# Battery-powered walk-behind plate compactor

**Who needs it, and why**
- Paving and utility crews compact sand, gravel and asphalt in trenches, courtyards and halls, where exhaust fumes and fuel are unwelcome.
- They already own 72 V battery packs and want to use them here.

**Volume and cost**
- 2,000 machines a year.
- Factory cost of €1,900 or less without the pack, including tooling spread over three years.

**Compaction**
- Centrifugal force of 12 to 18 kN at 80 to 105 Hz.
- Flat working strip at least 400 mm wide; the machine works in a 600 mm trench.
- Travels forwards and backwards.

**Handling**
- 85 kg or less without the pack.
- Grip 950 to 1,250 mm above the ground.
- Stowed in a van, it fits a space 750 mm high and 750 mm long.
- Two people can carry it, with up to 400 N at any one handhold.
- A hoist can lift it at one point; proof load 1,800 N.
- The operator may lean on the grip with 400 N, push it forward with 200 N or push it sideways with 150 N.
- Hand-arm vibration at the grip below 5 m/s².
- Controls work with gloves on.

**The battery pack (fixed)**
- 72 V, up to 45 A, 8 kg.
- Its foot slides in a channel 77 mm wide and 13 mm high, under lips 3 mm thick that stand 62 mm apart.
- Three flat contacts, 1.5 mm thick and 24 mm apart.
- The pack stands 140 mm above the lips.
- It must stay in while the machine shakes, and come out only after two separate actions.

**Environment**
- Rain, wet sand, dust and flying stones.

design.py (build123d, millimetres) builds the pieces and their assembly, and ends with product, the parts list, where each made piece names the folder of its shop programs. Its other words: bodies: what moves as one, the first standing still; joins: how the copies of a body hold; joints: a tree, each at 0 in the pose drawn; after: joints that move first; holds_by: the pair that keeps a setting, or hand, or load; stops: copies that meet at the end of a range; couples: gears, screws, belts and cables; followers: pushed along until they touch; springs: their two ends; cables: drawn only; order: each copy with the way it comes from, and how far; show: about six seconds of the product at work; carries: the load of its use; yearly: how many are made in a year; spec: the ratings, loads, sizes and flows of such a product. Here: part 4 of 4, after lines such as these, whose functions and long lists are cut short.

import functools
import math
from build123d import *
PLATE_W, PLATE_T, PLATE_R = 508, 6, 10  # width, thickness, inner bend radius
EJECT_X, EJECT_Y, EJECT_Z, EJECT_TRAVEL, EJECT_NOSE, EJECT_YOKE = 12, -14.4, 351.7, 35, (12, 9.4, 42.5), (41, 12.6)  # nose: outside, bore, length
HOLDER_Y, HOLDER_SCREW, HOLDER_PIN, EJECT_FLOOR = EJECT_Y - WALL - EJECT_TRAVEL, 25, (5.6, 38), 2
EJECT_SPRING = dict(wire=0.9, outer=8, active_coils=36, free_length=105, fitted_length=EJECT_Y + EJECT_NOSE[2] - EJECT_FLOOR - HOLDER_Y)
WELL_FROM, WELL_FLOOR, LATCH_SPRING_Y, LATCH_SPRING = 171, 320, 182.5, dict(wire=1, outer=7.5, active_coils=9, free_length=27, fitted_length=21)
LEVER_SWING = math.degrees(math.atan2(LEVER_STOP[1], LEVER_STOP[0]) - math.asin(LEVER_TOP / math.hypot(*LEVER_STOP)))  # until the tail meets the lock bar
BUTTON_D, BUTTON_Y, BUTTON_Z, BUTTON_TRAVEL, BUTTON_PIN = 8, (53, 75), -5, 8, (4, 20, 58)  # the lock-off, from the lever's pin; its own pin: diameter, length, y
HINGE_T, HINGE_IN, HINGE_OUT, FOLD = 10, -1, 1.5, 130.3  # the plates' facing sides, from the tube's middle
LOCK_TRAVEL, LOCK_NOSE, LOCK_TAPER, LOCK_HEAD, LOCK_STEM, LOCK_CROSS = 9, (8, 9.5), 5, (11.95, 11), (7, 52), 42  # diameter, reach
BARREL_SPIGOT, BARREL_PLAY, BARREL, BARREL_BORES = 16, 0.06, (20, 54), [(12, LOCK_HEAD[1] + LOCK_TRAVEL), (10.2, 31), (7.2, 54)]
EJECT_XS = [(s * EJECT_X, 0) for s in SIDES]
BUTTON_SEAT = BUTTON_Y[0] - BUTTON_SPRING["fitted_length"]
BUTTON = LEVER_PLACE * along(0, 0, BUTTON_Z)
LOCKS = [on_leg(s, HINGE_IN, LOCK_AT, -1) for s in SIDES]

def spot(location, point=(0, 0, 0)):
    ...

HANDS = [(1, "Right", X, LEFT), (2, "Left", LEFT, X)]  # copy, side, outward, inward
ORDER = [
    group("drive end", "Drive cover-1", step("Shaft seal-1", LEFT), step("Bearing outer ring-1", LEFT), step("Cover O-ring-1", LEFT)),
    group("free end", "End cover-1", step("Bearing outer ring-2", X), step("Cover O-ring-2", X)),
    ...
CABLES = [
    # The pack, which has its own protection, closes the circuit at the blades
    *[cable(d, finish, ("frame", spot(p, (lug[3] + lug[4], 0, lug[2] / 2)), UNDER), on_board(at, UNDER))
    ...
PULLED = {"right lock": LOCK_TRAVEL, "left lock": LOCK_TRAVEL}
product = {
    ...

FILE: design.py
    "springs": [
        *[{"copy": f"Ejector spring-{k}", "from": ["frame", [x, HOLDER_Y, EJECT_Z]], "to": ["ejector", [x, HOLDER_Y + EJECT_SPRING["fitted_length"], EJECT_Z]]} for k, (x, _) in enumerate(EJECT_XS, 1)],
        {"copy": "Lock off spring-1", "from": ["lever", spot(BUTTON, (0, 0, BUTTON_SEAT))], "to": ["button", spot(BUTTON, (0, 0, BUTTON_Y[0]))]},
        {"copy": "Latch spring-1", "from": ["frame", [0, LATCH_SPRING_Y, WELL_FLOOR]], "to": ["latch", [0, LATCH_SPRING_Y, WELL_FLOOR + LATCH_SPRING["fitted_length"]]]},
        *[{"copy": f"Lock spring-{k}", "from": ["upper", spot(LOCKS[k - 1], (0, 0, BARREL_BORES[1][1]))], "to": [f"{hand.lower()} knob", spot(LOCKS[k - 1], (0, 0, LOCK_HEAD[1]))]} for k, hand, *_ in HANDS],
    ],
    "cables": CABLES,
    "order": ORDER,
    "show": [
        {"move": {"lock off": BUTTON_TRAVEL, "eject": EJECT_TRAVEL}, "seconds": 0.3}, {"move": {"release": LEVER_SWING}, "seconds": 0.3}, {"move": {"eject": 0}, "seconds": 0.2},
        {"move": {"release": 0}, "seconds": 0.2}, {"move": {"lock off": 0}, "seconds": 0.1},
        {"light": True, "seconds": 0.3}, {"move": {"motor": 2880}, "seconds": 2, "steady": True},
        {"move": {"swing": 45}, "seconds": 0.7}, {"move": {"swing": 0}, "seconds": 0.7},
        {"move": PULLED, "seconds": 0.3}, {"move": {"fold": FOLD}, "seconds": 1.6},
    ],
    "carries": [{"on": ["Battery dock-1"], "newtons": 80}],
    "spec": {"size": [PLATE_W, None, None], "volts": 72, "watts": 2500,
             "loads": [*[{"on": "Grip bar-1", "newtons": n, "way": way} for n, way in ((200, [0, -1, 0]), (400, [0, 0, -1]), (150, [1, 0, 0]))],
                       {"on": "Lifting grip-1", "newtons": 400, "way": [0, 0, 1]}, {"on": "Lifting arch-1", "newtons": 1800, "way": [0, 0, 1]}, {"joint": "motor", "newton_metres": 6}]},
}
